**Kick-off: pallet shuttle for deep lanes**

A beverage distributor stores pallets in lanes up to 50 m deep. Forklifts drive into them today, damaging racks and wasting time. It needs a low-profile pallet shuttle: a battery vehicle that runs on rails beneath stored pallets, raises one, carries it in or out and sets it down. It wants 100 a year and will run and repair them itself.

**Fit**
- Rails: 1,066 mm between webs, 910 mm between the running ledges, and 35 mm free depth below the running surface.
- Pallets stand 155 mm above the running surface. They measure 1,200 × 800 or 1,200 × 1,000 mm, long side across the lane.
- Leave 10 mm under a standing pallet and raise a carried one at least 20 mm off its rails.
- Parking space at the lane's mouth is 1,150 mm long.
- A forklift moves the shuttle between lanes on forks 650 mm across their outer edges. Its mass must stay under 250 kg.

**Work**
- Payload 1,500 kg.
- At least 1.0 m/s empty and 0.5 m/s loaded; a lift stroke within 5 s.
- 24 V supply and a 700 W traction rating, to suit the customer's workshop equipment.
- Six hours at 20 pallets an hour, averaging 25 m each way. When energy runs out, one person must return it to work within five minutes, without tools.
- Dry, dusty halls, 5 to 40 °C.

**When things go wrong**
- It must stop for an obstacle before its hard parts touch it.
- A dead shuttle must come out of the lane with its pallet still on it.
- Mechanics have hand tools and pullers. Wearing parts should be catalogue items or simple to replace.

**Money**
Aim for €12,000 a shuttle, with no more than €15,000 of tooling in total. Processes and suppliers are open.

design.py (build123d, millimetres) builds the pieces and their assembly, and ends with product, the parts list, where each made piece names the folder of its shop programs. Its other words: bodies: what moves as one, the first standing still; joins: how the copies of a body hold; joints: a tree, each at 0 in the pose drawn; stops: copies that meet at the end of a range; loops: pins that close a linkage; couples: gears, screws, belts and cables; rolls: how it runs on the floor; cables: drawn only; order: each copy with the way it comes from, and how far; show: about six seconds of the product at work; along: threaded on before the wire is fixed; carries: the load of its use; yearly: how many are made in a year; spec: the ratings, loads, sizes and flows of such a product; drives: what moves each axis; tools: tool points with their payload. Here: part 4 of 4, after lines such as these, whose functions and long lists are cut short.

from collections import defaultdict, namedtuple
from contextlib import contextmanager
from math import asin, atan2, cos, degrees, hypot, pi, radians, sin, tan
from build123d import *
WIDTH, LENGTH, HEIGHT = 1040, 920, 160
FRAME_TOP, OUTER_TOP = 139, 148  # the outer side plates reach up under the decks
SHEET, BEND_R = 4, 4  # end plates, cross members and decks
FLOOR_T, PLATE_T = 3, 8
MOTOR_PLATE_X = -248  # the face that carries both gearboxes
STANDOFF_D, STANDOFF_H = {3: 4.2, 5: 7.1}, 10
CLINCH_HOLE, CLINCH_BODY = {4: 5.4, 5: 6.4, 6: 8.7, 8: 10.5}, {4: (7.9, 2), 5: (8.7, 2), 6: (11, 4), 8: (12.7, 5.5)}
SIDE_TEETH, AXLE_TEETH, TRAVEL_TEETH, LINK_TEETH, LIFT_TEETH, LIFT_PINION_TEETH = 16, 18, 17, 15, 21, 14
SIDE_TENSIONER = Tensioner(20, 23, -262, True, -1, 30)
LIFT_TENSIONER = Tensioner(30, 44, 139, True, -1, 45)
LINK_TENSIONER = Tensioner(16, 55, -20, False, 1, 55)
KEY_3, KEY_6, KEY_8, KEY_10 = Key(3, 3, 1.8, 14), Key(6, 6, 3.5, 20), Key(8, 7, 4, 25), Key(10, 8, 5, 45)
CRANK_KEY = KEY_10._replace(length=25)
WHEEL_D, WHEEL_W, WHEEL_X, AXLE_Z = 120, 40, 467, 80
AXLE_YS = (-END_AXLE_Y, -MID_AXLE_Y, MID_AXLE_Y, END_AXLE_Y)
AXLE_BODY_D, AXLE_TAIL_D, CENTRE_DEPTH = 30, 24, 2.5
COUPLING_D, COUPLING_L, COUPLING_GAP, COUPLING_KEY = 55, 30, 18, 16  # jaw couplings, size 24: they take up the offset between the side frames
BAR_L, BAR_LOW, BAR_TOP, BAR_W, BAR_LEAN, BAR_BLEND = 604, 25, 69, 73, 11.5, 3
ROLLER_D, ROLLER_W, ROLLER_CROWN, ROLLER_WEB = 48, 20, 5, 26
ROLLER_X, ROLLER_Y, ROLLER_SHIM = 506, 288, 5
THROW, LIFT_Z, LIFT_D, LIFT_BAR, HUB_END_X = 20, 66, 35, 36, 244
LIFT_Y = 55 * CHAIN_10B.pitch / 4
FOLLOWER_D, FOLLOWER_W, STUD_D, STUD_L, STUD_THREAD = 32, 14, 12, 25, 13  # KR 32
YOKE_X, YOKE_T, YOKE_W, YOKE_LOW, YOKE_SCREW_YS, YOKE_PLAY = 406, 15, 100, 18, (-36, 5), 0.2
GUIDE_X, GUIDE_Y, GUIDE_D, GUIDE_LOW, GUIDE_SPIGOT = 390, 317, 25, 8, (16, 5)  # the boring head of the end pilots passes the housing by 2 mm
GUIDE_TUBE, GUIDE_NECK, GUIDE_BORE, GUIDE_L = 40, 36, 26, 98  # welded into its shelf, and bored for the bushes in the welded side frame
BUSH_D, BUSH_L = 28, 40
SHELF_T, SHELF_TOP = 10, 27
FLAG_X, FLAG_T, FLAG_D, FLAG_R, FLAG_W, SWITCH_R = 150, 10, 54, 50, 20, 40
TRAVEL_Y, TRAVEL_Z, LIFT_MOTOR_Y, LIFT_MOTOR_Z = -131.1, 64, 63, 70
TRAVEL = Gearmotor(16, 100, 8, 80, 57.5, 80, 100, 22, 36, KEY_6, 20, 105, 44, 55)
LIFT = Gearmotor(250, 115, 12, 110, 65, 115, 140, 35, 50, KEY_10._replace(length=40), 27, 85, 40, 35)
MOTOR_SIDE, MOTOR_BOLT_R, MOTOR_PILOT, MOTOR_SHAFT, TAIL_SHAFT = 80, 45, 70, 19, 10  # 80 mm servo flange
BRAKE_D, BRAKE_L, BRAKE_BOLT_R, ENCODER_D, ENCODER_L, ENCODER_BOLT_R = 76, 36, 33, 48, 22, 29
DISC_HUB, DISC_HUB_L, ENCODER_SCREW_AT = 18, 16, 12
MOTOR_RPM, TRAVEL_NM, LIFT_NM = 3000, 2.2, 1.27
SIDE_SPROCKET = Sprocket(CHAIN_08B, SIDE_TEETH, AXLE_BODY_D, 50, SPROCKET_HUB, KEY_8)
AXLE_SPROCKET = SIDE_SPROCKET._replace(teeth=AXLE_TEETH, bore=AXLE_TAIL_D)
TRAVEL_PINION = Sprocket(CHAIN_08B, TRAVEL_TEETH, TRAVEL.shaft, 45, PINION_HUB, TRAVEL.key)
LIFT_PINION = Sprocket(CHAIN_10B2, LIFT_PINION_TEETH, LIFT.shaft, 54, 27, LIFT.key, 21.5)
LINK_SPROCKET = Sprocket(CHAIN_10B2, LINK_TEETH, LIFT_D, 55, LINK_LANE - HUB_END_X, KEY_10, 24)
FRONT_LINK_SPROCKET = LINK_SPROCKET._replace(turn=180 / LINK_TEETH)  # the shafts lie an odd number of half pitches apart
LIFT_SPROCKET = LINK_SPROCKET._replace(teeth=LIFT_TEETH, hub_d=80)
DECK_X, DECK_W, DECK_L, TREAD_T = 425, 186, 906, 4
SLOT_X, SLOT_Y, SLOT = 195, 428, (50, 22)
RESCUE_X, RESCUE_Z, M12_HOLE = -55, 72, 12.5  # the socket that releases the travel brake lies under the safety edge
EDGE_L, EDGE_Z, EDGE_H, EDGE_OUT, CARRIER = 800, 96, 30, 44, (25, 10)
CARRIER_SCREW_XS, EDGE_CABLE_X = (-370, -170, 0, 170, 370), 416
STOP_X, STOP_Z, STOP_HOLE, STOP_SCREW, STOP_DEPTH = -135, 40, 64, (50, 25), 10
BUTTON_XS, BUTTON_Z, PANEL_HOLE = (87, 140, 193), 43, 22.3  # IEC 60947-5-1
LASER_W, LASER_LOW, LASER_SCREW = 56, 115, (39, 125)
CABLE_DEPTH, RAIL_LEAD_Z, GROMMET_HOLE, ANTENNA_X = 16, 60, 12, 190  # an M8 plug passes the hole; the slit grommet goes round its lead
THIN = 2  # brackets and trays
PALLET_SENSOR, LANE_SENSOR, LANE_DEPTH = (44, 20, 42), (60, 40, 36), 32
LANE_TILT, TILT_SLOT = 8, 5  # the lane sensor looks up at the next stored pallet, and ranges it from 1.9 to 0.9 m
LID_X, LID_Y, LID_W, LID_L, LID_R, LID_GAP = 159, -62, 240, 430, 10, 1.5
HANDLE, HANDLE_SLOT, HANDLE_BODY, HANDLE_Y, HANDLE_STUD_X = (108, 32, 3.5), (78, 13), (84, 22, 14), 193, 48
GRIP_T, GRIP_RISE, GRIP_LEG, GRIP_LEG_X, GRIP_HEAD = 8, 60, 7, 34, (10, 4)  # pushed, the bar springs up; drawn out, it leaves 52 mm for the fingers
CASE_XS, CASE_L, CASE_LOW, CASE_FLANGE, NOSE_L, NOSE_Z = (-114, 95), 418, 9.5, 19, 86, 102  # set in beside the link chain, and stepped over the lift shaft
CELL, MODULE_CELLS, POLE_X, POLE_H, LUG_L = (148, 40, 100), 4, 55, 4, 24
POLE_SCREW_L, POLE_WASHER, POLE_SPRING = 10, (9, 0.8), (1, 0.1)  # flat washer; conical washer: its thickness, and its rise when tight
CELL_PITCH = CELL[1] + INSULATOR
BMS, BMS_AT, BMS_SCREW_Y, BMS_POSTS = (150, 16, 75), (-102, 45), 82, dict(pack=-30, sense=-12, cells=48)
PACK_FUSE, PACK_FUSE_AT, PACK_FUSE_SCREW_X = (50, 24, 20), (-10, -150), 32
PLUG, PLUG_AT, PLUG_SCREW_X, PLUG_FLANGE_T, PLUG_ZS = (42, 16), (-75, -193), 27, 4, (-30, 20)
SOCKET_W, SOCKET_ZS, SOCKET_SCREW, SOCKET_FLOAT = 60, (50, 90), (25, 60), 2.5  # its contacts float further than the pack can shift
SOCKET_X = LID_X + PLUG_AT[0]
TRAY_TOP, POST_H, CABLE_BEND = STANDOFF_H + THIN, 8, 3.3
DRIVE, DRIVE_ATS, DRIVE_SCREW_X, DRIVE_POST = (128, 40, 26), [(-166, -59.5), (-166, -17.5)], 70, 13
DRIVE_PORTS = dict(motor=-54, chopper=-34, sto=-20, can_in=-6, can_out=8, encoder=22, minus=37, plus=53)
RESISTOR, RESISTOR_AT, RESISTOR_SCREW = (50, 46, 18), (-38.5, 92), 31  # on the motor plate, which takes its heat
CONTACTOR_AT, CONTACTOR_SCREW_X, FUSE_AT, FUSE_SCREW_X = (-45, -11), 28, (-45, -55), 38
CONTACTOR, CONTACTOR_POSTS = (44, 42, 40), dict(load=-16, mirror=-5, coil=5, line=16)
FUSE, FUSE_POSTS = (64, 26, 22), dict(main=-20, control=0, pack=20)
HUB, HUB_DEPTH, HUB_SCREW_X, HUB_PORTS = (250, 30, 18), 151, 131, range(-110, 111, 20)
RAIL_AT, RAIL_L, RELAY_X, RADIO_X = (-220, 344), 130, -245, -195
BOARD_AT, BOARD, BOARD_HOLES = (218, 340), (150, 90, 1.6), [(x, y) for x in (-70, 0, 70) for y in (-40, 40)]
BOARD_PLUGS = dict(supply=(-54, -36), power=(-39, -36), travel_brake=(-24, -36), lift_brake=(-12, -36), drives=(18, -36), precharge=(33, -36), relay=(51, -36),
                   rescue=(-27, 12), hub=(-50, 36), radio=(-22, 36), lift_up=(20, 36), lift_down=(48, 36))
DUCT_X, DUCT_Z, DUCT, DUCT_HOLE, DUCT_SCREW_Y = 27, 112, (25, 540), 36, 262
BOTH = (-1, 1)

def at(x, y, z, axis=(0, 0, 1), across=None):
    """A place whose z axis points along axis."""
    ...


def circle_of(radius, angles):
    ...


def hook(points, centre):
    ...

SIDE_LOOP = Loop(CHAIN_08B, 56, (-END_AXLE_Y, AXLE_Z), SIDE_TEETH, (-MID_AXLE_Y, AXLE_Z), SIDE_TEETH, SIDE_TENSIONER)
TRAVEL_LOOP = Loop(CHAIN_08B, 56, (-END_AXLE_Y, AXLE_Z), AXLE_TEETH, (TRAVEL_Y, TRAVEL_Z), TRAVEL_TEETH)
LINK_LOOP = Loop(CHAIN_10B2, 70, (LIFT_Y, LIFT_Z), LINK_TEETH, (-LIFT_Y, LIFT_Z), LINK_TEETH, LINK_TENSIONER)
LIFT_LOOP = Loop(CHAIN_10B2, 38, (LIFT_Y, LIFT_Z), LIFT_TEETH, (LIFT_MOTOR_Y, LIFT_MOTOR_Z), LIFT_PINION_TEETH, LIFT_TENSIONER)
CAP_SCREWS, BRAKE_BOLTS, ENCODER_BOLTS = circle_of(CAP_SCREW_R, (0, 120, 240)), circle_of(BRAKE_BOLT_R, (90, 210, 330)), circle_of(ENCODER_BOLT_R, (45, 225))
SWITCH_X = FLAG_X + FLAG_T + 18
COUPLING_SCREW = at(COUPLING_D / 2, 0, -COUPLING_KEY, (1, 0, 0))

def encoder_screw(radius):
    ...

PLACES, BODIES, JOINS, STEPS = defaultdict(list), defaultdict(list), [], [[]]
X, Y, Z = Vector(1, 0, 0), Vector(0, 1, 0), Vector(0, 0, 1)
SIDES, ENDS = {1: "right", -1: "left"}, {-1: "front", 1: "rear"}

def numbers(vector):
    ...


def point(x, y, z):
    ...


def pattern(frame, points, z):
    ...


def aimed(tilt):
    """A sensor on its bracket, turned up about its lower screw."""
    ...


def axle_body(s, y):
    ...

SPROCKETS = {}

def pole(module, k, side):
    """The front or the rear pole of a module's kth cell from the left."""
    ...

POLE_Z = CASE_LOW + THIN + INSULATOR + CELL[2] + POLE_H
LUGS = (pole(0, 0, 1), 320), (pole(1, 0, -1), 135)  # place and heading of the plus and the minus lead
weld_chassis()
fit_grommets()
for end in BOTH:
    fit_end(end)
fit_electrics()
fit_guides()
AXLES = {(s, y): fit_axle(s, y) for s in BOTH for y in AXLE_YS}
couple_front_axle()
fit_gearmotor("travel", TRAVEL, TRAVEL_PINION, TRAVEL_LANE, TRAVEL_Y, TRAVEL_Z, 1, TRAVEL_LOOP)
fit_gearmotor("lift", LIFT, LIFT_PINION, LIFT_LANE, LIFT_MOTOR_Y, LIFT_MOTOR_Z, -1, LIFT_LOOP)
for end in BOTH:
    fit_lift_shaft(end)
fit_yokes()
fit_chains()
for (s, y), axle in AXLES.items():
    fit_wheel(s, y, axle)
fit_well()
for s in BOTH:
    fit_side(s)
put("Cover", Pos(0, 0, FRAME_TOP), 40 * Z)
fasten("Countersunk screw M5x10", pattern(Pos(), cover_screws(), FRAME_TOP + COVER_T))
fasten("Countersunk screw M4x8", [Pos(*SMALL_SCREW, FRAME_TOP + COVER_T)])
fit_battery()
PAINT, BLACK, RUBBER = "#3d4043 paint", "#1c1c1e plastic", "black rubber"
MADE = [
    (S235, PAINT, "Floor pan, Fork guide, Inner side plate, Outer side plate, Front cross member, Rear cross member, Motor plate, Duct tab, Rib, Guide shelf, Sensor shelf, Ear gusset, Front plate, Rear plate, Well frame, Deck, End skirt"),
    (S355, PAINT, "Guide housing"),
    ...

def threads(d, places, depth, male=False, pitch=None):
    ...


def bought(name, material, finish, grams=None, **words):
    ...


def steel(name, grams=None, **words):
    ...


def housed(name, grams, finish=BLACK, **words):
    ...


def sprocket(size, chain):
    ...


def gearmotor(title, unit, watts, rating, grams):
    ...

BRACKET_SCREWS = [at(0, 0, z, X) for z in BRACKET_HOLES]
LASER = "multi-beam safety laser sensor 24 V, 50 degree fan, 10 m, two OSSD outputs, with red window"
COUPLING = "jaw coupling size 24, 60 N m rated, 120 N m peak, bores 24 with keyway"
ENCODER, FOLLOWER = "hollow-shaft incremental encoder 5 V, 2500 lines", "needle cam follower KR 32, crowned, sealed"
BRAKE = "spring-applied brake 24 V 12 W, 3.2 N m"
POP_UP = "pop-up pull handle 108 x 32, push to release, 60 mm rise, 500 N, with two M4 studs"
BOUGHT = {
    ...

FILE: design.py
    **{f"Lift bearing {ring} ring": steel("sealed spherical roller bearing BS2-2207-2RS, 35 x 72 x 28, 85 kN static", grams) for ring, grams in (("inner", 140), ("outer", 380))},
    **{f"Standoff M{d}": {"bought": f"STANDOFF M{d}x{STANDOFF_H}"} for d in STANDOFF_D},
    **{f"Key {key.w}x{key.h}x{key.length}": steel(f"parallel key DIN 6885 A {key.w} x {key.h} x {key.length}") for key in (KEY_8, KEY_10, CRANK_KEY)},
    **{f"Clinch nut M{d}": {"bought": f"CLINCH M{d}"} for d in (4, 5, 6)},
    "Clinch nut M8": steel("self-clinching nut M8 for a 10.5 mm hole", threads=threads(8, [Pos(0, 0, CLINCH_BODY[8][1])], CLINCH_BODY[8][1] + 0.9)),
    **{f"Stud M4x{length}": {"bought": f"STUD M4x{length}"} for length in (8, 12)},
    "Lock nut M4": {"bought": "ISO10511 M4"},
    "Screw with thread lock": {"bought": "ISO4762 M4x8", "finish": "zinc steel"},
    "Washer M8": {"bought": "ISO7089 M8", "finish": "zinc steel"},
    "Thin nut M12": {"bought": "ISO4035 M12x1"},
    "Nut M4": {"bought": "ISO4032 M4"},
    "Rubber foot": {"bought": "FOOT 20x5"},
    "Pole screw": steel(f"cap screw M4 x {POLE_SCREW_L} with captive conical spring washer and flat washer, DIN 6900-5, zinc plated",  # 2 N m: 52 MPa on the bar, and 0.2 mm of spring to follow it
                        threads=threads(4, [Pos()], POLE_SCREW_L - POLE_WASHER[1] - sum(POLE_SPRING), True)),
    "Shoulder screw": steel("shoulder screw ISO 7379 10 x 30, M8", threads=threads(8, [Pos(0, 0, -5)], 13, True)),
    "Corner pod": bought("conical buffer 62 x 26 with centre hole, polyurethane 90 Shore A", "TPU", BLACK),
    "Crank washer": steel("thick hardened washer 8.4 x 17 x 4"),
    "Pod sleeve": steel("spacer sleeve 8.4 x 12 x 10"),
    "Roller spacer": steel("support washer DIN 988 10 x 16 x 2"),
    "Roller shim": steel("spacer sleeve 10 x 16 x 5"),
    "Bore circlip": bought("retaining clip DIN 472 52 x 2", "spring steel", "blackened steel", flexible=True),
    "Shaft circlip": bought("retaining clip DIN 471 25 x 1.2", "spring steel", "blackened steel", flexible=True),
    "Lift circlip": bought("retaining clip DIN 472 72 x 2.5", "spring steel", "blackened steel", flexible=True),
    "Locating ring": steel("bearing locating ring 64 x 72 x 2"),
    "Short shaft sleeve": steel("spacer sleeve 35 x 42 x 11"),
    "Long shaft sleeve": steel("spacer sleeve 35 x 42 x 62"),
    "Guide bush": bought("dry plain bush, PTFE-lined bronze, 25 x 28 x 40", "bronze", "bronze"),
    "Cam follower stud": steel(FOLLOWER, 50, threads=threads(STUD_D, [Pos(0, 0, STUD_THREAD - STUD_L)], STUD_THREAD, True)),
    "Cam follower ring": steel(FOLLOWER, 55),
    "Side sprocket": sprocket(SIDE_SPROCKET, "08B-1"),
    "Axle sprocket": sprocket(AXLE_SPROCKET, "08B-1"),
    "Travel pinion": sprocket(TRAVEL_PINION, "08B-1"),
    "Link sprocket": sprocket(LINK_SPROCKET, "10B-2"),
    "Front link sprocket": sprocket(FRONT_LINK_SPROCKET, "10B-2"),
    "Lift sprocket": sprocket(LIFT_SPROCKET, "10B-2"),
    "Lift pinion": sprocket(LIFT_PINION, "10B-2"),
    **{f"{name} chain": steel(f"roller chain ISO 606 {size}, {loop.links} links with connecting link", round(loop.links * loop.chain.pitch * per_mm))
       for name, loop, size, per_mm in (("Side", SIDE_LOOP, "08B-1", 0.69), ("Travel", TRAVEL_LOOP, "08B-1", 0.69), ("Link", LINK_LOOP, "10B-2", 1.84), ("Lift", LIFT_LOOP, "10B-2", 1.84))},
    **{name: bought(f"round chain tensioner {size.d} x {size.length}, M8 steel core with polyethylene ring", "steel", BLACK, size.d * size.length // 10, threads=threads(8, [Rot(180, 0, 0)], 14))
       for name, size in (("Side tensioner", SIDE_TENSIONER), ("Motor chain tensioner", LIFT_TENSIONER), ("Link tensioner", LINK_TENSIONER))},
    "Coupling hub": bought(COUPLING + ": hub", "aluminium", "aluminium", threads=threads(6, [COUPLING_SCREW], (COUPLING_D - AXLE_TAIL_D) / 2 - 3.3)),
    "Coupling spider": bought(COUPLING + ": spider, 98 Shore A", "TPU", "red plastic"),
    **gearmotor("Travel", TRAVEL, 700, "120 N m, taper roller bearings for 4.8 kN radial", (1850, 750, 2100, 700)),  # the chain pulls 2.3 kN at the drive's peak
    **gearmotor("Lift", LIFT, 400, "310 N m rated, 450 N m peak, taper roller bearings for 12 kN radial", (5600, 2800, 1600, 450)),  # 405 N m and 11.4 kN at the drive's peak
    "Brake": steel(BRAKE, 700, threads=threads(4, pattern(Pos(), ENCODER_BOLTS, BRAKE_L), 9)),
    "Brake disc": steel(BRAKE, 60),
    "Encoder": housed(ENCODER, 70),
    "Encoder disc": steel(ENCODER, 20, threads=threads(3, [encoder_screw(DISC_HUB / 2)], (DISC_HUB - TAIL_SHAFT) / 2)),
    "Motor drive": bought("servo drive 24 V, 40 A rated, 100 A peak, CANopen, with two-channel safe torque off and brake chopper", "aluminium", "black paint", 320),
    "Brake resistor": bought("brake resistor 0.5 ohm 100 W in an aluminium case, 2 kJ a stop", "aluminium", "aluminium", 110),
    "Contactor": housed("DC contactor 24 V coil 5 W, 150 A, with mirror contact", 380),
    "Main fuse": housed("covered holder with an 80 A bolt-down fuse and a 10 A blade fuse", 80),
    "Sensor hub": housed("CAN sensor hub 24 V, 12 ports for M8 plugs, with pass-through for the stop circuit", 260),
    "Mounting rail": bought("mounting rail EN 60715 35 x 7.5 x 130", "steel", "zinc steel"),
    "Safety relay": housed("configurable two-channel safety relay 24 V for stop buttons, safety edges and OSSD sensors, with encoder input for speed and direction, and feedback loop", 280, "yellow plastic"),
    "Radio receiver": housed("radio receiver 433 MHz, 24 V, CAN", 160, "grey plastic"),
    "Antenna": housed("panel antenna 433 MHz", 45, threads=threads(12, [Pos()], 16, True, 1)),
    "Rescue socket": bought("panel socket M12, 2-pole, 4 A, IP67", "brass", "chrome", 15, threads=threads(12, [Pos()], 16, True, 1)),
    "Lift switch": bought("inductive proximity switch M12, 24 V PNP, 4 mm", "brass", "chrome", 25, threads=threads(12, [Pos(0, 0, 24)], 40, True, 1)),
    "Laser sensor": housed(LASER, 130, threads=threads(5, [at(s * LASER_SCREW[0], SHEET, LASER_SCREW[1], -Y) for s in BOTH], 10)),
    "Laser window": bought(LASER, "acrylic", "#6a1020 plastic", 1),
    "Pallet sensor": housed("photoelectric pallet sensor 24 V, background suppression", 45, threads=threads(4, BRACKET_SCREWS, 9)),
    "Lane sensor": housed("photoelectric distance sensor 24 V, 4 m", 95, threads=threads(4, BRACKET_SCREWS, 9)),
    "Rail sensor": housed("photoelectric rail-end sensor 24 V", 15),
    "Stop button": housed("emergency stop button, 40 mm mushroom, 22 mm bush", 35, "#d81e28 plastic", threads=threads(22, [Pos()], 14, True, 1)),
    "Stop contact block": housed("contact block 2 NC with ring nut, for a 22 mm stop button", 40, threads=threads(22, [Pos()], 12, pitch=1)),
    "Stop legend": housed("emergency stop legend plate 60 mm", 3, "#f0c020 plastic"),
    "Power button": bought("lit latching on-off switch 22 mm, 24 V 10 A, stainless bezel", "stainless steel", "stainless steel", 40, threads=threads(22, [Pos()], 18, True, 1)),
    "Push button": bought("lit push button 22 mm, 24 V, stainless bezel", "stainless steel", "stainless steel", 35, threads=threads(22, [Pos()], 18, True, 1)),
    "Button nut": bought("panel nut M22 x 1", "brass", "chrome", threads=threads(22, [Pos(0, 0, 3)], 3, pitch=1)),
    "Safety edge": bought("pressure-sensitive safety edge 30 x 800, 8k2, with end caps", "rubber EPDM", RUBBER),
    "Round buffer": bought("rubber buffer 50 x 13 with M8 stud", "rubber NR", RUBBER, 45, threads=threads(8, [Pos()], 10, True)),
    **{f"{name} grommet": bought(f"slit rubber grommet for a {hole} mm hole in {wall} mm plate", "rubber EPDM", RUBBER)
       for name, hole, wall in (("Side", GROMMET_HOLE, PLATE_T), ("Panel", GROMMET_HOLE, SHEET), ("Duct", DUCT_HOLE, SHEET))},
    "Cable duct": bought("slotted wiring duct 25 x 25", "PVC", "grey plastic"),
    "Cell": bought("lithium iron phosphate cell 3.2 V 50 Ah, prismatic, M4 poles", "aluminium", "#2a5caa plastic", 1200, threads=threads(4, [Pos(s * POLE_X, 0, CELL[2] + POLE_H) for s in BOTH], 8)),
    "Cable lug": bought("tinned tubular cable lug 10 mm2, M4", "copper", "copper"),
    "Cell insulator": bought("cell insulator 148 x 100 x 1, adhesive on both sides", "PC V0", BLACK),
    "Floor liner": bought("self-adhesive insulating sheet 165 x 300 x 1", "PC V0", BLACK),
    "Module strap": bought("polyester strap 16 x 0.8, 5 kN", "PET", "green plastic", flexible=True),
    "Pack fuse": housed("covered holder with a 100 A bolt-down fuse, 32 V", 50),
    "Battery management unit": housed("battery management system 8S 100 A with cell protection and thermistor", 300),
    "Battery plug": housed("blind-mate battery plug 2-pole 120 A", 70),
    "Battery socket": housed("blind-mate battery socket 2-pole 120 A, contacts floating 2.5 mm each way", 120, threads=threads(5, [at(s * SOCKET_SCREW[0], 0, SOCKET_SCREW[1], -Y) for s in BOTH], 9)),
    "Handle": bought(POP_UP, "stainless steel", "stainless steel", 130, threads=threads(4, [Pos(s * HANDLE_STUD_X, 0, 0) for s in BOTH], 10, True)),
    "Handle bar": bought(POP_UP, "stainless steel", "stainless steel"),
}


# ================================================================ how it moves
def hinge(name, x, y, z, about=X, on="chassis", moves=None, **words):
    return {"name": name, "type": "hinge", "on": on, "moves": moves or name, "at": point(x, y, z), "axis": numbers(about), **words}


def chain_drive(follows, drive, between, chain, ratio=1):
    return {"follows": follows, "drive": drive, "ratio": ratio, "between": [SPROCKETS[k] for k in between], "belt": chain}


def reducer(name, unit):
    return {"follows": name + " rotor", "drive": name + " pinion", "ratio": unit.ratio, "between": [f"{name.capitalize()} gearbox {part}-1" for part in ("input", "output")], "unit": True}


def drive(name, torque, ratio, efficiency, overload):
    rated = torque * ratio * efficiency
    return {"joint": name, "by": [f"{name.capitalize()} motor-1", f"{name.capitalize()} motor rotor-1"], "rated": round(rated), "peak": round(rated * overload), "speed": round(6 * MOTOR_RPM / ratio), "brake": True}


PAYLOAD_KG = 1500
CORNERS = [(s, end) for s in BOTH for end in BOTH]
WHEELS = [[joint, *[name for name in BODIES[body] if name.startswith("Tyre")]] for joint, body in [("travel", "front axle")] + [(axle_body(s, y),) * 2 for s in BOTH for y in AXLE_YS[2:]]]
JOINTS = [
    hinge("travel", 0, AXLE_YS[0], AXLE_Z, moves="front axle"),
    *[hinge(axle_body(s, y), s * WHEEL_X, y, AXLE_Z) for s in BOTH for y in AXLE_YS[1:]],
    *[hinge(f"{name} {part}", MOTOR_PLATE_X, y, z, about) for name, y, z, about in (("travel", TRAVEL_Y, TRAVEL_Z, X), ("lift", LIFT_MOTOR_Y, LIFT_MOTOR_Z, -X)) for part in ("pinion", "rotor")],
    hinge("lift", 0, LIFT_Y, LIFT_Z, -X, moves="rear lift shaft", range=[0, 180]),
    hinge("front lift shaft", 0, -LIFT_Y, LIFT_Z, -X),
    *[hinge(f"{ENDS[end]} {SIDES[s]} cam follower", s * YOKE_X, end * LIFT_Y, LIFT_Z - THROW, on=ENDS[end] + " lift shaft") for s, end in CORNERS],
    *[{"name": SIDES[s] + " deck", "type": "slide", "on": "chassis", "moves": SIDES[s] + " deck", "at": point(s * GUIDE_X, GUIDE_Y, SHELF_TOP + GUIDE_L - BUSH_L), "axis": [0, 0, 1], "range": [0, 2 * THROW]} for s in BOTH],
    *[hinge(f"{ENDS[end]} {SIDES[s]} guide roller", s * ROLLER_X, end * ROLLER_Y, BAR_TOP + ROLLER_SHIM + ROLLER_W / 2, Z) for s, end in CORNERS],
    *[{"name": ENDS[end] + " handle", "type": "slide", "on": "chassis", "moves": ENDS[end] + " handle", "at": point(LID_X, LID_Y + end * HANDLE_Y, FRAME_TOP), "axis": [0, 0, 1],
       "range": [0, GRIP_RISE], "holds_by": [f"Handle bar-{k}", f"Handle-{k}"]} for k, end in enumerate(BOTH, 1)],
]
STOPS = [{"joint": ENDS[end] + " handle", "at": rise, "between": [f"Handle bar-{k}", f"Handle-{k}"]} for k, end in enumerate(BOTH, 1) for rise in (0, GRIP_RISE)]
LOOPS = [{"between": [SIDES[s] + " deck", f"{ENDS[end]} {SIDES[s]} cam follower"], "type": "slot", "at": point(s * YOKE_X, end * LIFT_Y, LIFT_Z - THROW), "axis": [1, 0, 0], "along": [0, 1, 0]} for s, end in CORNERS]
COUPLES = [
    chain_drive("travel pinion", "travel", ("travel", "axle"), "Travel chain-1", AXLE_TEETH / TRAVEL_TEETH),
    reducer("travel", TRAVEL),
    *[chain_drive(axle_body(s, AXLE_YS[1]), "travel", ((s, AXLE_YS[1]), (s, AXLE_YS[0])), f"Side chain-{k}") for k, s in enumerate(BOTH, 1)],
    chain_drive("lift pinion", "lift", ("lift", "Lift sprocket"), "Lift chain-1", LIFT_TEETH / LIFT_PINION_TEETH),
    reducer("lift", LIFT),
    chain_drive("front lift shaft", "lift", ("Front link sprocket", "Link sprocket"), "Link chain-1"),
]


def cable(d, colour, *corners):
    """Straight runs between the corners, with bends of a little over three diameters."""
    corners = [Vector(c) for c in corners]
    ways = [(b - a).normalized() for a, b in zip(corners, corners[1:])]
    through = [(corners[0], ways[0])]
    for corner, before, after in zip(corners[1:], ways, ways[1:]):
        reach = CABLE_BEND * d * tan(radians(before.get_angle(after)) / 2)
        through += [(corner - reach * before, before), (corner + reach * after, after)]
    through.append((corners[-1], ways[-1]))
    return {"d": d, "finish": colour + " rubber", "through": [["chassis", point(*p), numbers(way)] for p, way in through]}


def over(post, z):
    return post[0], post[1], z


def loop_over(a, b, z):
    return a, over(a, z), over(b, z), b


def hub_port(end, k):
    """Ports count from the left, seen from that end."""
    return -end * HUB_PORTS[k], end * (LENGTH / 2 - HUB_DEPTH), (FLOOR_T if end < 0 else TRAY_TOP) + HUB[2] + POST_H


def end_cables(end):
    """Each device of one end to its port; the routes are x, depth and z on that end's plate."""
    def lead(port, z, *route, d=4, colour="black"):
        return cable(d, colour, *[(-end * x, end * (LENGTH / 2 - depth), h) for x, depth, h in route], over(hub_port(end, port), z), hub_port(end, port))

    def under_axle(port, *route, **words):
        low = hub_port(end, port)[2] + 17
        return lead(port, low, *route, (HUB_PORTS[port], 125, low), **words)

    rail_z, edge_z, edge_out = RAIL_LEAD_Z, EDGE_Z - 2, EDGE_H / 2 - EDGE_OUT
    edge = (EDGE_L / 2, edge_out, EDGE_Z), (EDGE_CABLE_X, edge_out, edge_z), (EDGE_CABLE_X, CABLE_DEPTH, edge_z)
    _, lane, lane_z = (Pos(0, LANE_DEPTH, FLOOR_T) * aimed(LANE_TILT) * Pos(0, LANE_SENSOR[1] / 2, 32)).position
    leads = [under_axle(2, (STOP_X, 60, STOP_Z), (STOP_X, 76, STOP_Z)), under_axle(3, (0, lane, lane_z), (0, lane + 16, lane_z - 2))]
    if end < 0:  # all pass under the turning axle, so that none can sag onto it
        leads += [under_axle(port, (x, 32, BUTTON_Z), (x, 48, BUTTON_Z)) for port, x in zip((6, 8), BUTTON_XS[1:])]
        leads += [under_axle(4, (0, 44, 126), (0, 60, 126), (-40, 60, 52)), under_axle(11, *edge, (255, CABLE_DEPTH, edge_z), (255, 44, 38), colour="white")]
        for s, pallet_port, rail_port in ((-1, 1, 0), (1, 9, 10)):
            leads.append(under_axle(pallet_port, (s * SLOT_X, 42, 112), (s * SLOT_X, 57, 112), (s * 160, 57, 112), (s * 160, 57, 54)))
            leads.append(under_axle(rail_port, (s * 463, CABLE_DEPTH, rail_z), (s * 235, CABLE_DEPTH, rail_z), (s * 225, 50, 46)))
        return leads
    leads += [lead(6, 126, (0, 44, 126), (0, 100, 126)), lead(11, 128, *edge, (278, CABLE_DEPTH, edge_z), (278, 60, 128), (278, 120, 128), colour="white")]
    for s, pallet_port, rail_port in ((-1, 1, 0), (1, 9, 10)):
        leads.append(lead(pallet_port, 112, (s * SLOT_X, 42, 112), (s * SLOT_X, 100, 112)))
        leads.append(lead(rail_port, 120, (s * 463, CABLE_DEPTH, rail_z), (s * 245, CABLE_DEPTH, rail_z), (s * 245, 52, rail_z), (s * 245, 52, 120), (s * 245, 110, 120)))
    return leads


def drive_port(k, name, dy=0, dx=0):
    return DRIVE_ATS[k][0] + DRIVE_PORTS[name] + dx, DRIVE_ATS[k][1] + dy, TRAY_TOP + DRIVE[2] + POST_H


def contactor_post(name):
    return CONTACTOR_AT[0] + CONTACTOR_POSTS[name], CONTACTOR_AT[1], TRAY_TOP + CONTACTOR[2] + POST_H


def fuse_post(name):
    return FUSE_AT[0] + FUSE_POSTS[name], FUSE_AT[1], TRAY_TOP + FUSE[2] + POST_H


def board_plug(name, dx=0):
    return BOARD_AT[0] + BOARD_PLUGS[name][0] + dx, BOARD_AT[1] + BOARD_PLUGS[name][1], 2 * STANDOFF_H + BOARD[2] + POST_H


def rail_terminal(x, row):
    return x, RAIL_AT[1] + 32 * row, TRAY_TOP + 58


def duct_lane(column, level, y):
    return DUCT_X + 7.5 * column, y, DUCT_Z + 7.5 * level


def to_board(plug, column, level, slot_y, turn_y, z):
    """In through a slot of the duct, along it to the rear bay, and across to the board."""
    return duct_lane(column, level, slot_y), duct_lane(column, level, turn_y), (135, turn_y, z), over(plug, z), plug


def gearmotor_plugs(unit, y, z, way):
    """The motor's, the brake's and the encoder's."""
    x = MOTOR_PLATE_X + unit.length
    return (x + 24, y + 49 * way, z + 12), (x + unit.motor + 18, y + 50 * way, z), (x + unit.motor + BRAKE_L + 11, y + 30 * way, z)

def power_cables():
    local = lambda x, y, z: (LID_X + x, LID_Y + y, z)
    bms = {name: local(BMS_AT[0], BMS_AT[1] + y, CASE_LOW + THIN + BMS[2] + POST_H) for name, y in BMS_POSTS.items()}
    fuse_in, fuse_out, (fuse_x, fuse_y) = fuse_post("pack"), fuse_post("main"), PACK_FUSE_AT
    pole_z, nose_z, plug_x, plug_y, socket_z = POLE_Z + 4.5, 116, PLUG_AT[0], PLUG_AT[1] + PLUG[1] / 2, SOCKET_ZS[0]
    plus, minus = [[local(*xy, pole_z) for xy in hook(circle_of(LUG_L, [turn]) + circle_of(LUG_L + 20, [turn]), place)] for place, turn in LUGS]
    chopper, resistor = drive_port(0, "chopper"), (MOTOR_PLATE_X + RESISTOR[2] + POST_H, *RESISTOR_AT)
    return [
        cable(7, "red", *plus, local(CELL_PITCH, -70, 126), local(CELL_PITCH, -110, 126), local(CELL_PITCH, fuse_y, nose_z), local(fuse_x + PACK_FUSE[0] / 2, fuse_y, nose_z)),
        cable(7, "red", local(fuse_x - PACK_FUSE[0] / 2, fuse_y, nose_z), local(plug_x + 10, fuse_y, nose_z), local(plug_x + 10, plug_y, nose_z)),
        cable(7, "black", minus[0], over(bms["cells"], pole_z), bms["cells"]),
        cable(7, "black", bms["pack"], over(bms["pack"], pole_z), local(BMS_AT[0], -120, pole_z), local(plug_x - 10, -155, nose_z), local(plug_x - 10, plug_y, nose_z)),
        cable(3, "grey", bms["sense"], over(bms["sense"], pole_z - 1), (LID_X + pole(0, MODULE_CELLS - 1, 0)[0], bms["sense"][1], pole_z - 1)),
        cable(7, "red", (SOCKET_X + 10, -254, socket_z), (SOCKET_X + 10, -254, 26), (30, -254, 26), (30, -110, 30), (30, fuse_in[1], 72), over(fuse_in, 72), fuse_in),
        cable(7, "black", (SOCKET_X - 10, -268, socket_z), (SOCKET_X - 10, -268, 18), (18, -268, 18), (18, -37, 22), (-85, -37, 22), (-85, -37, 95), over(drive_port(0, "minus", -3), 95), drive_port(0, "minus", -3)),
        cable(7, "red", *loop_over(fuse_out, contactor_post("line"), 88)),
        cable(7, "red", *loop_over(contactor_post("load"), drive_port(1, "plus", 3), 86)),
        cable(6, "red", *loop_over(drive_port(1, "plus", -3.5), drive_port(0, "plus", -2), 70)),
        cable(6, "black", *loop_over(drive_port(0, "minus", 3.5), drive_port(1, "minus", 1.5), 70)),
        cable(5, "white", resistor, (chopper[0], *RESISTOR_AT), over(chopper, 66), chopper),
    ]


def drive_cables():
    (motor, brake, encoder), (lift_motor, lift_brake, lift_encoder) = gearmotor_plugs(TRAVEL, TRAVEL_Y, TRAVEL_Z, 1), gearmotor_plugs(LIFT, LIFT_MOTOR_Y, LIFT_MOTOR_Z, -1)
    low, middle, high = [duct_lane(0, level, 0)[2] for level in (-1, 0, 1)]
    feed, coil, mirror_post = fuse_post("control"), contactor_post("coil"), contactor_post("mirror")
    minus, link, can, sto = drive_port(1, "minus", -2, 4.5), drive_port(0, "plus", 2, 4.5), drive_port(1, "can_in"), drive_port(1, "sto", 2.5)
    speed = drive_port(0, "encoder", -4.5)

    def to_relay(x, column, level, slot_y, turn_y):
        z, terminal = duct_lane(column, level, 0)[2], rail_terminal(RELAY_X + x, -1)
        return duct_lane(column, level, slot_y), duct_lane(column, level, turn_y), (-200, turn_y, z), over(terminal, z), terminal

    return [
        cable(13, "orange", *loop_over(motor, drive_port(0, "motor"), 126)),
        cable(10, "orange", *loop_over(lift_motor, drive_port(1, "motor"), 116)),
        cable(5, "green", encoder, (encoder[0], -80, TRAVEL_Z), (encoder[0], -80, 127), (-70, -62, 127), over(drive_port(0, "encoder"), 127), drive_port(0, "encoder")),
        cable(5, "green", lift_encoder, (lift_encoder[0], 12, LIFT_MOTOR_Z), (-40, 10, 128), over(drive_port(1, "encoder"), 128), drive_port(1, "encoder")),
        cable(5, "violet", *loop_over(drive_port(1, "can_out"), drive_port(0, "can_in"), 70)),
        cable(4, "yellow", *loop_over(drive_port(1, "sto", -2.5), drive_port(0, "sto"), 70)),
        cable(5, "violet", can, over(can, high), (-135, -25, high), *to_board(board_plug("drives"), 0, 1, -25, 320, 90)),
        cable(4, "grey", brake, (brake[0], -67, TRAVEL_Z), (brake[0], -67, high), *to_board(board_plug("travel_brake"), 1, 1, -67, 301, 70)),
        cable(4, "grey", lift_brake, (lift_brake[0], -4, LIFT_MOTOR_Z), (lift_brake[0], -4, 92), (lift_brake[0] - 12, 15, high), *to_board(board_plug("lift_brake"), -1, 1, 15, 328, 80)),
        cable(3, "red", feed, over(feed, middle), (-12, -25, middle), *to_board(board_plug("supply", -2.5), -1, -1, -25, 324, 56)),
        cable(3, "black", minus, over(minus, low), (-100, -46, low), *to_board(board_plug("supply", 2.5), 0, -1, -46, 318, 62)),
        cable(3, "red", link, over(link, low + 4), (-70, -46, low + 4), *to_board(board_plug("precharge"), 0.5, -0.5, -46, 334, 96)),
        cable(4, "yellow", sto, over(sto, 100), (-165, -38, middle), (-100, -38, middle), (-70, -88, middle), *to_relay(4, 0, 0, -88, 303)),
        cable(3, "green", speed, over(speed, 92), (-100, -67, low + 4), *to_relay(-5, -0.5, -0.5, -67, 307)),
        cable(4, "grey", coil, over(coil, middle), *to_relay(-13, -1, 0, -6, 297)),
        cable(3, "grey", mirror_post, over(mirror_post, middle + 4), *to_relay(-20, -0.5, 0.5, -6, 300)),
    ]


def control_cables():
    radio, relay, stops, aerial = rail_terminal(RADIO_X, -1), rail_terminal(RELAY_X, 1), rail_terminal(RELAY_X + 13, -1), rail_terminal(-ANTENNA_X, 1)
    down, up = [(SWITCH_X + 32, LIFT_Y + s * SWITCH_R, LIFT_Z) for s in BOTH]
    front, rear = hub_port(-1, 7), hub_port(1, 4)
    switch = [(x, depth - LENGTH / 2, z) for x, depth, z in ((BUTTON_XS[0], 32, BUTTON_Z), (BUTTON_XS[0], 48, BUTTON_Z), (70, 80, 56), (42, 115, 56))]
    rescue = [(RESCUE_X, depth - LENGTH / 2, z) for depth, z in ((16, RESCUE_Z), (34, RESCUE_Z), (50, 58))] + [(10, -335, 58)]
    rear_rescue = [(-RESCUE_X, LENGTH / 2 - depth, RESCUE_Z) for depth in (16, 60)]
    return [
        cable(3, "blue", *rescue, *to_board(board_plug("rescue", -4), 0.5, 0.5, rescue[-1][1], 340, 76)),
        cable(3, "blue", *rear_rescue, over(board_plug("rescue", 4), 56), board_plug("rescue", 4)),
        cable(5, "red", *switch, *to_board(board_plug("power"), 1, 0, switch[-1][1], 296, 60)),
        cable(6, "violet", front, duct_lane(1, -1, front[1]), duct_lane(1, -1, rear[1]), rear),
        cable(5, "violet", board_plug("hub"), over(board_plug("hub"), 70), (hub_port(1, 5)[0], 350, 70), over(hub_port(1, 5), 70), hub_port(1, 5)),
        cable(5, "violet", board_plug("radio"), over(board_plug("radio"), 90), (-150, 358, 90), over(radio, 90), radio),
        cable(5, "grey", board_plug("relay"), over(board_plug("relay"), 102), (150, 368, 102), over(relay, 102), relay),
        cable(5, "yellow", stops, over(stops, 100), (-130, 345, 100), (hub_port(1, 8)[0], 345, 75), over(hub_port(1, 8), 75), hub_port(1, 8)),
        cable(3, "black", (-ANTENNA_X, LENGTH / 2 - 16, BUTTON_Z), (-ANTENNA_X, 410, BUTTON_Z), (-ANTENNA_X, 410, 86), over(aerial, 86), aerial),
        cable(4, "black", down, (248, down[1], LIFT_Z), (248, down[1], 30), (248, 238, 30), (244, 262, 62), (244, 320, 62), over(board_plug("lift_down"), 70), board_plug("lift_down")),
        cable(4, "black", up, (238, up[1], LIFT_Z), (243, 300, LIFT_Z), (228, 345, LIFT_Z), over(board_plug("lift_up"), 60), board_plug("lift_up")),
    ]


product = {
    "name": "Low-profile pallet shuttle",
    "yearly": 100,
    "pieces": {**{name: {"folder": name.lower().replace(" ", "_"), "material": material, "finish": finish} for material, finish, names in MADE for name in names.split(", ")}, **BOUGHT},
    "bodies": dict(BODIES),
    "joins": JOINS,
    "joints": JOINTS,
    "stops": STOPS,
    "loops": LOOPS,
    "couples": COUPLES,
    "rolls": {"along": [0, -1, 0], "wheels": WHEELS, "driven_by": "travel"},  # on the two rails of a rack lane, not on the floor
    "drives": [drive("travel", TRAVEL_NM, TRAVEL.ratio * AXLE_TEETH / TRAVEL_TEETH, 0.94, 2.4), drive("lift", LIFT_NM, LIFT.ratio * LIFT_TEETH / LIFT_PINION_TEETH, 0.85, 1.5)],
    "tools": [{"on": f"Tread plate-{k}", "at": point(s * DECK_X, 0, HEIGHT), "payload_kg": PAYLOAD_KG / 2} for k, s in enumerate(BOTH, 1)],
    "carries": [{"on": ["Tread plate-1", "Tread plate-2"], "newtons": round(9.81 * PAYLOAD_KG)}],
    # Pack rail: eight LiFePO4 cells, 25.6 V, 50 Ah, through the pack's own 100 A fuse, the management unit, plug and socket (10 mm2), and the 80 A fuse.
    # Motor rail: the pack rail behind the contactor; 33 A rated and 80 A peak to the travel drive, 19 A and 29 A to the lift drive.
    # Precharge (red): from the safety relay's output through a switch on the board, a 0.1 A resettable fuse, 47 ohm and a diode, so a stop cuts it too.
    # The board reads the motor rail, and opens that switch after 1.5 s; only if the rail has reached 90% of the pack's voltage does it ask for the contactor.
    # Both drives share that rail; above 32 V the travel drive's chopper burns what they feed back in the brake resistor (white), also with the pack cut off.
    # Control rail: 24 V, 3 A, from the 10 A fuse beside the main one (red and black, 1.5 mm2) to the board's 5 A fuse, and through the power button (red, two cores).
    # With that button off nothing draws current and the contactor is open, so the pack is changed without load. The board makes 5 V, 0.3 A for itself.
    # Each motor (orange: travel 3 x 6 mm2, lift 3 x 2.5 mm2) and encoder (green) goes to its drive; the drives, the radio and both hubs take 24 V and CAN from the board (violet).
    # Each brake, 0.5 A, has a switched output on the board (grey), fed through the safety relay; a 24 V clamp lets it fall in at once. The two lift switches have inputs there.
    # Stop buttons, safety edges, both push buttons and the laser, lane, pallet and rail sensors each have a port on the hub of their end.
    # The stop circuit runs through both hubs to the safety relay (yellow), which drops both drives' safe torque off (yellow), the contactor's coil (grey) and both brakes.
    # The contactor's mirror contact (grey) lies in the relay's feedback loop, so a welded contact bars the restart.
    # The relay reads speed and direction from the travel encoder (green), and both outputs of each laser sensor through the hubs. Anything within 1.2 m ahead
    # makes it watch the ramp down to 0.1 m/s, and trip if that is missed: the brake alone stops 1,725 kg from the full 1.1 m/s in 1.03 m, delay included.
    # From 0.1 m/s the stop takes 13 mm, and the safety edge leads the pods by 18.
    # A pressed edge bars only travel toward it: while the handset's jog key is held, the board's back-off line lets the shuttle creep away. Stop buttons bar all.
    # Without power, a 24 V battery on either rescue socket (blue) releases the travel brake alone, through a diode on the board; the shuttle is then towed out with about 0.3 kN.
    # The controller holds a loaded shuttle to 0.55 m/s, and refuses a pallet that draws more than the lift's rated current.
    # Plugs on the cables' ends and the ties between them are left out
    "cables": power_cables() + drive_cables() + control_cables() + end_cables(-1) + end_cables(1),
    "order": STEPS[0],
    "show": [{"move": {"travel": -540}, "seconds": 1.5}, {"move": {"lift": 180}, "seconds": 1.5}, {"move": {"travel": 0}, "seconds": 1.5}, {"move": {"lift": 0}, "seconds": 1.5}],
    "spec": {"grams": 200000, "volts": 24, "watts": 700},
}
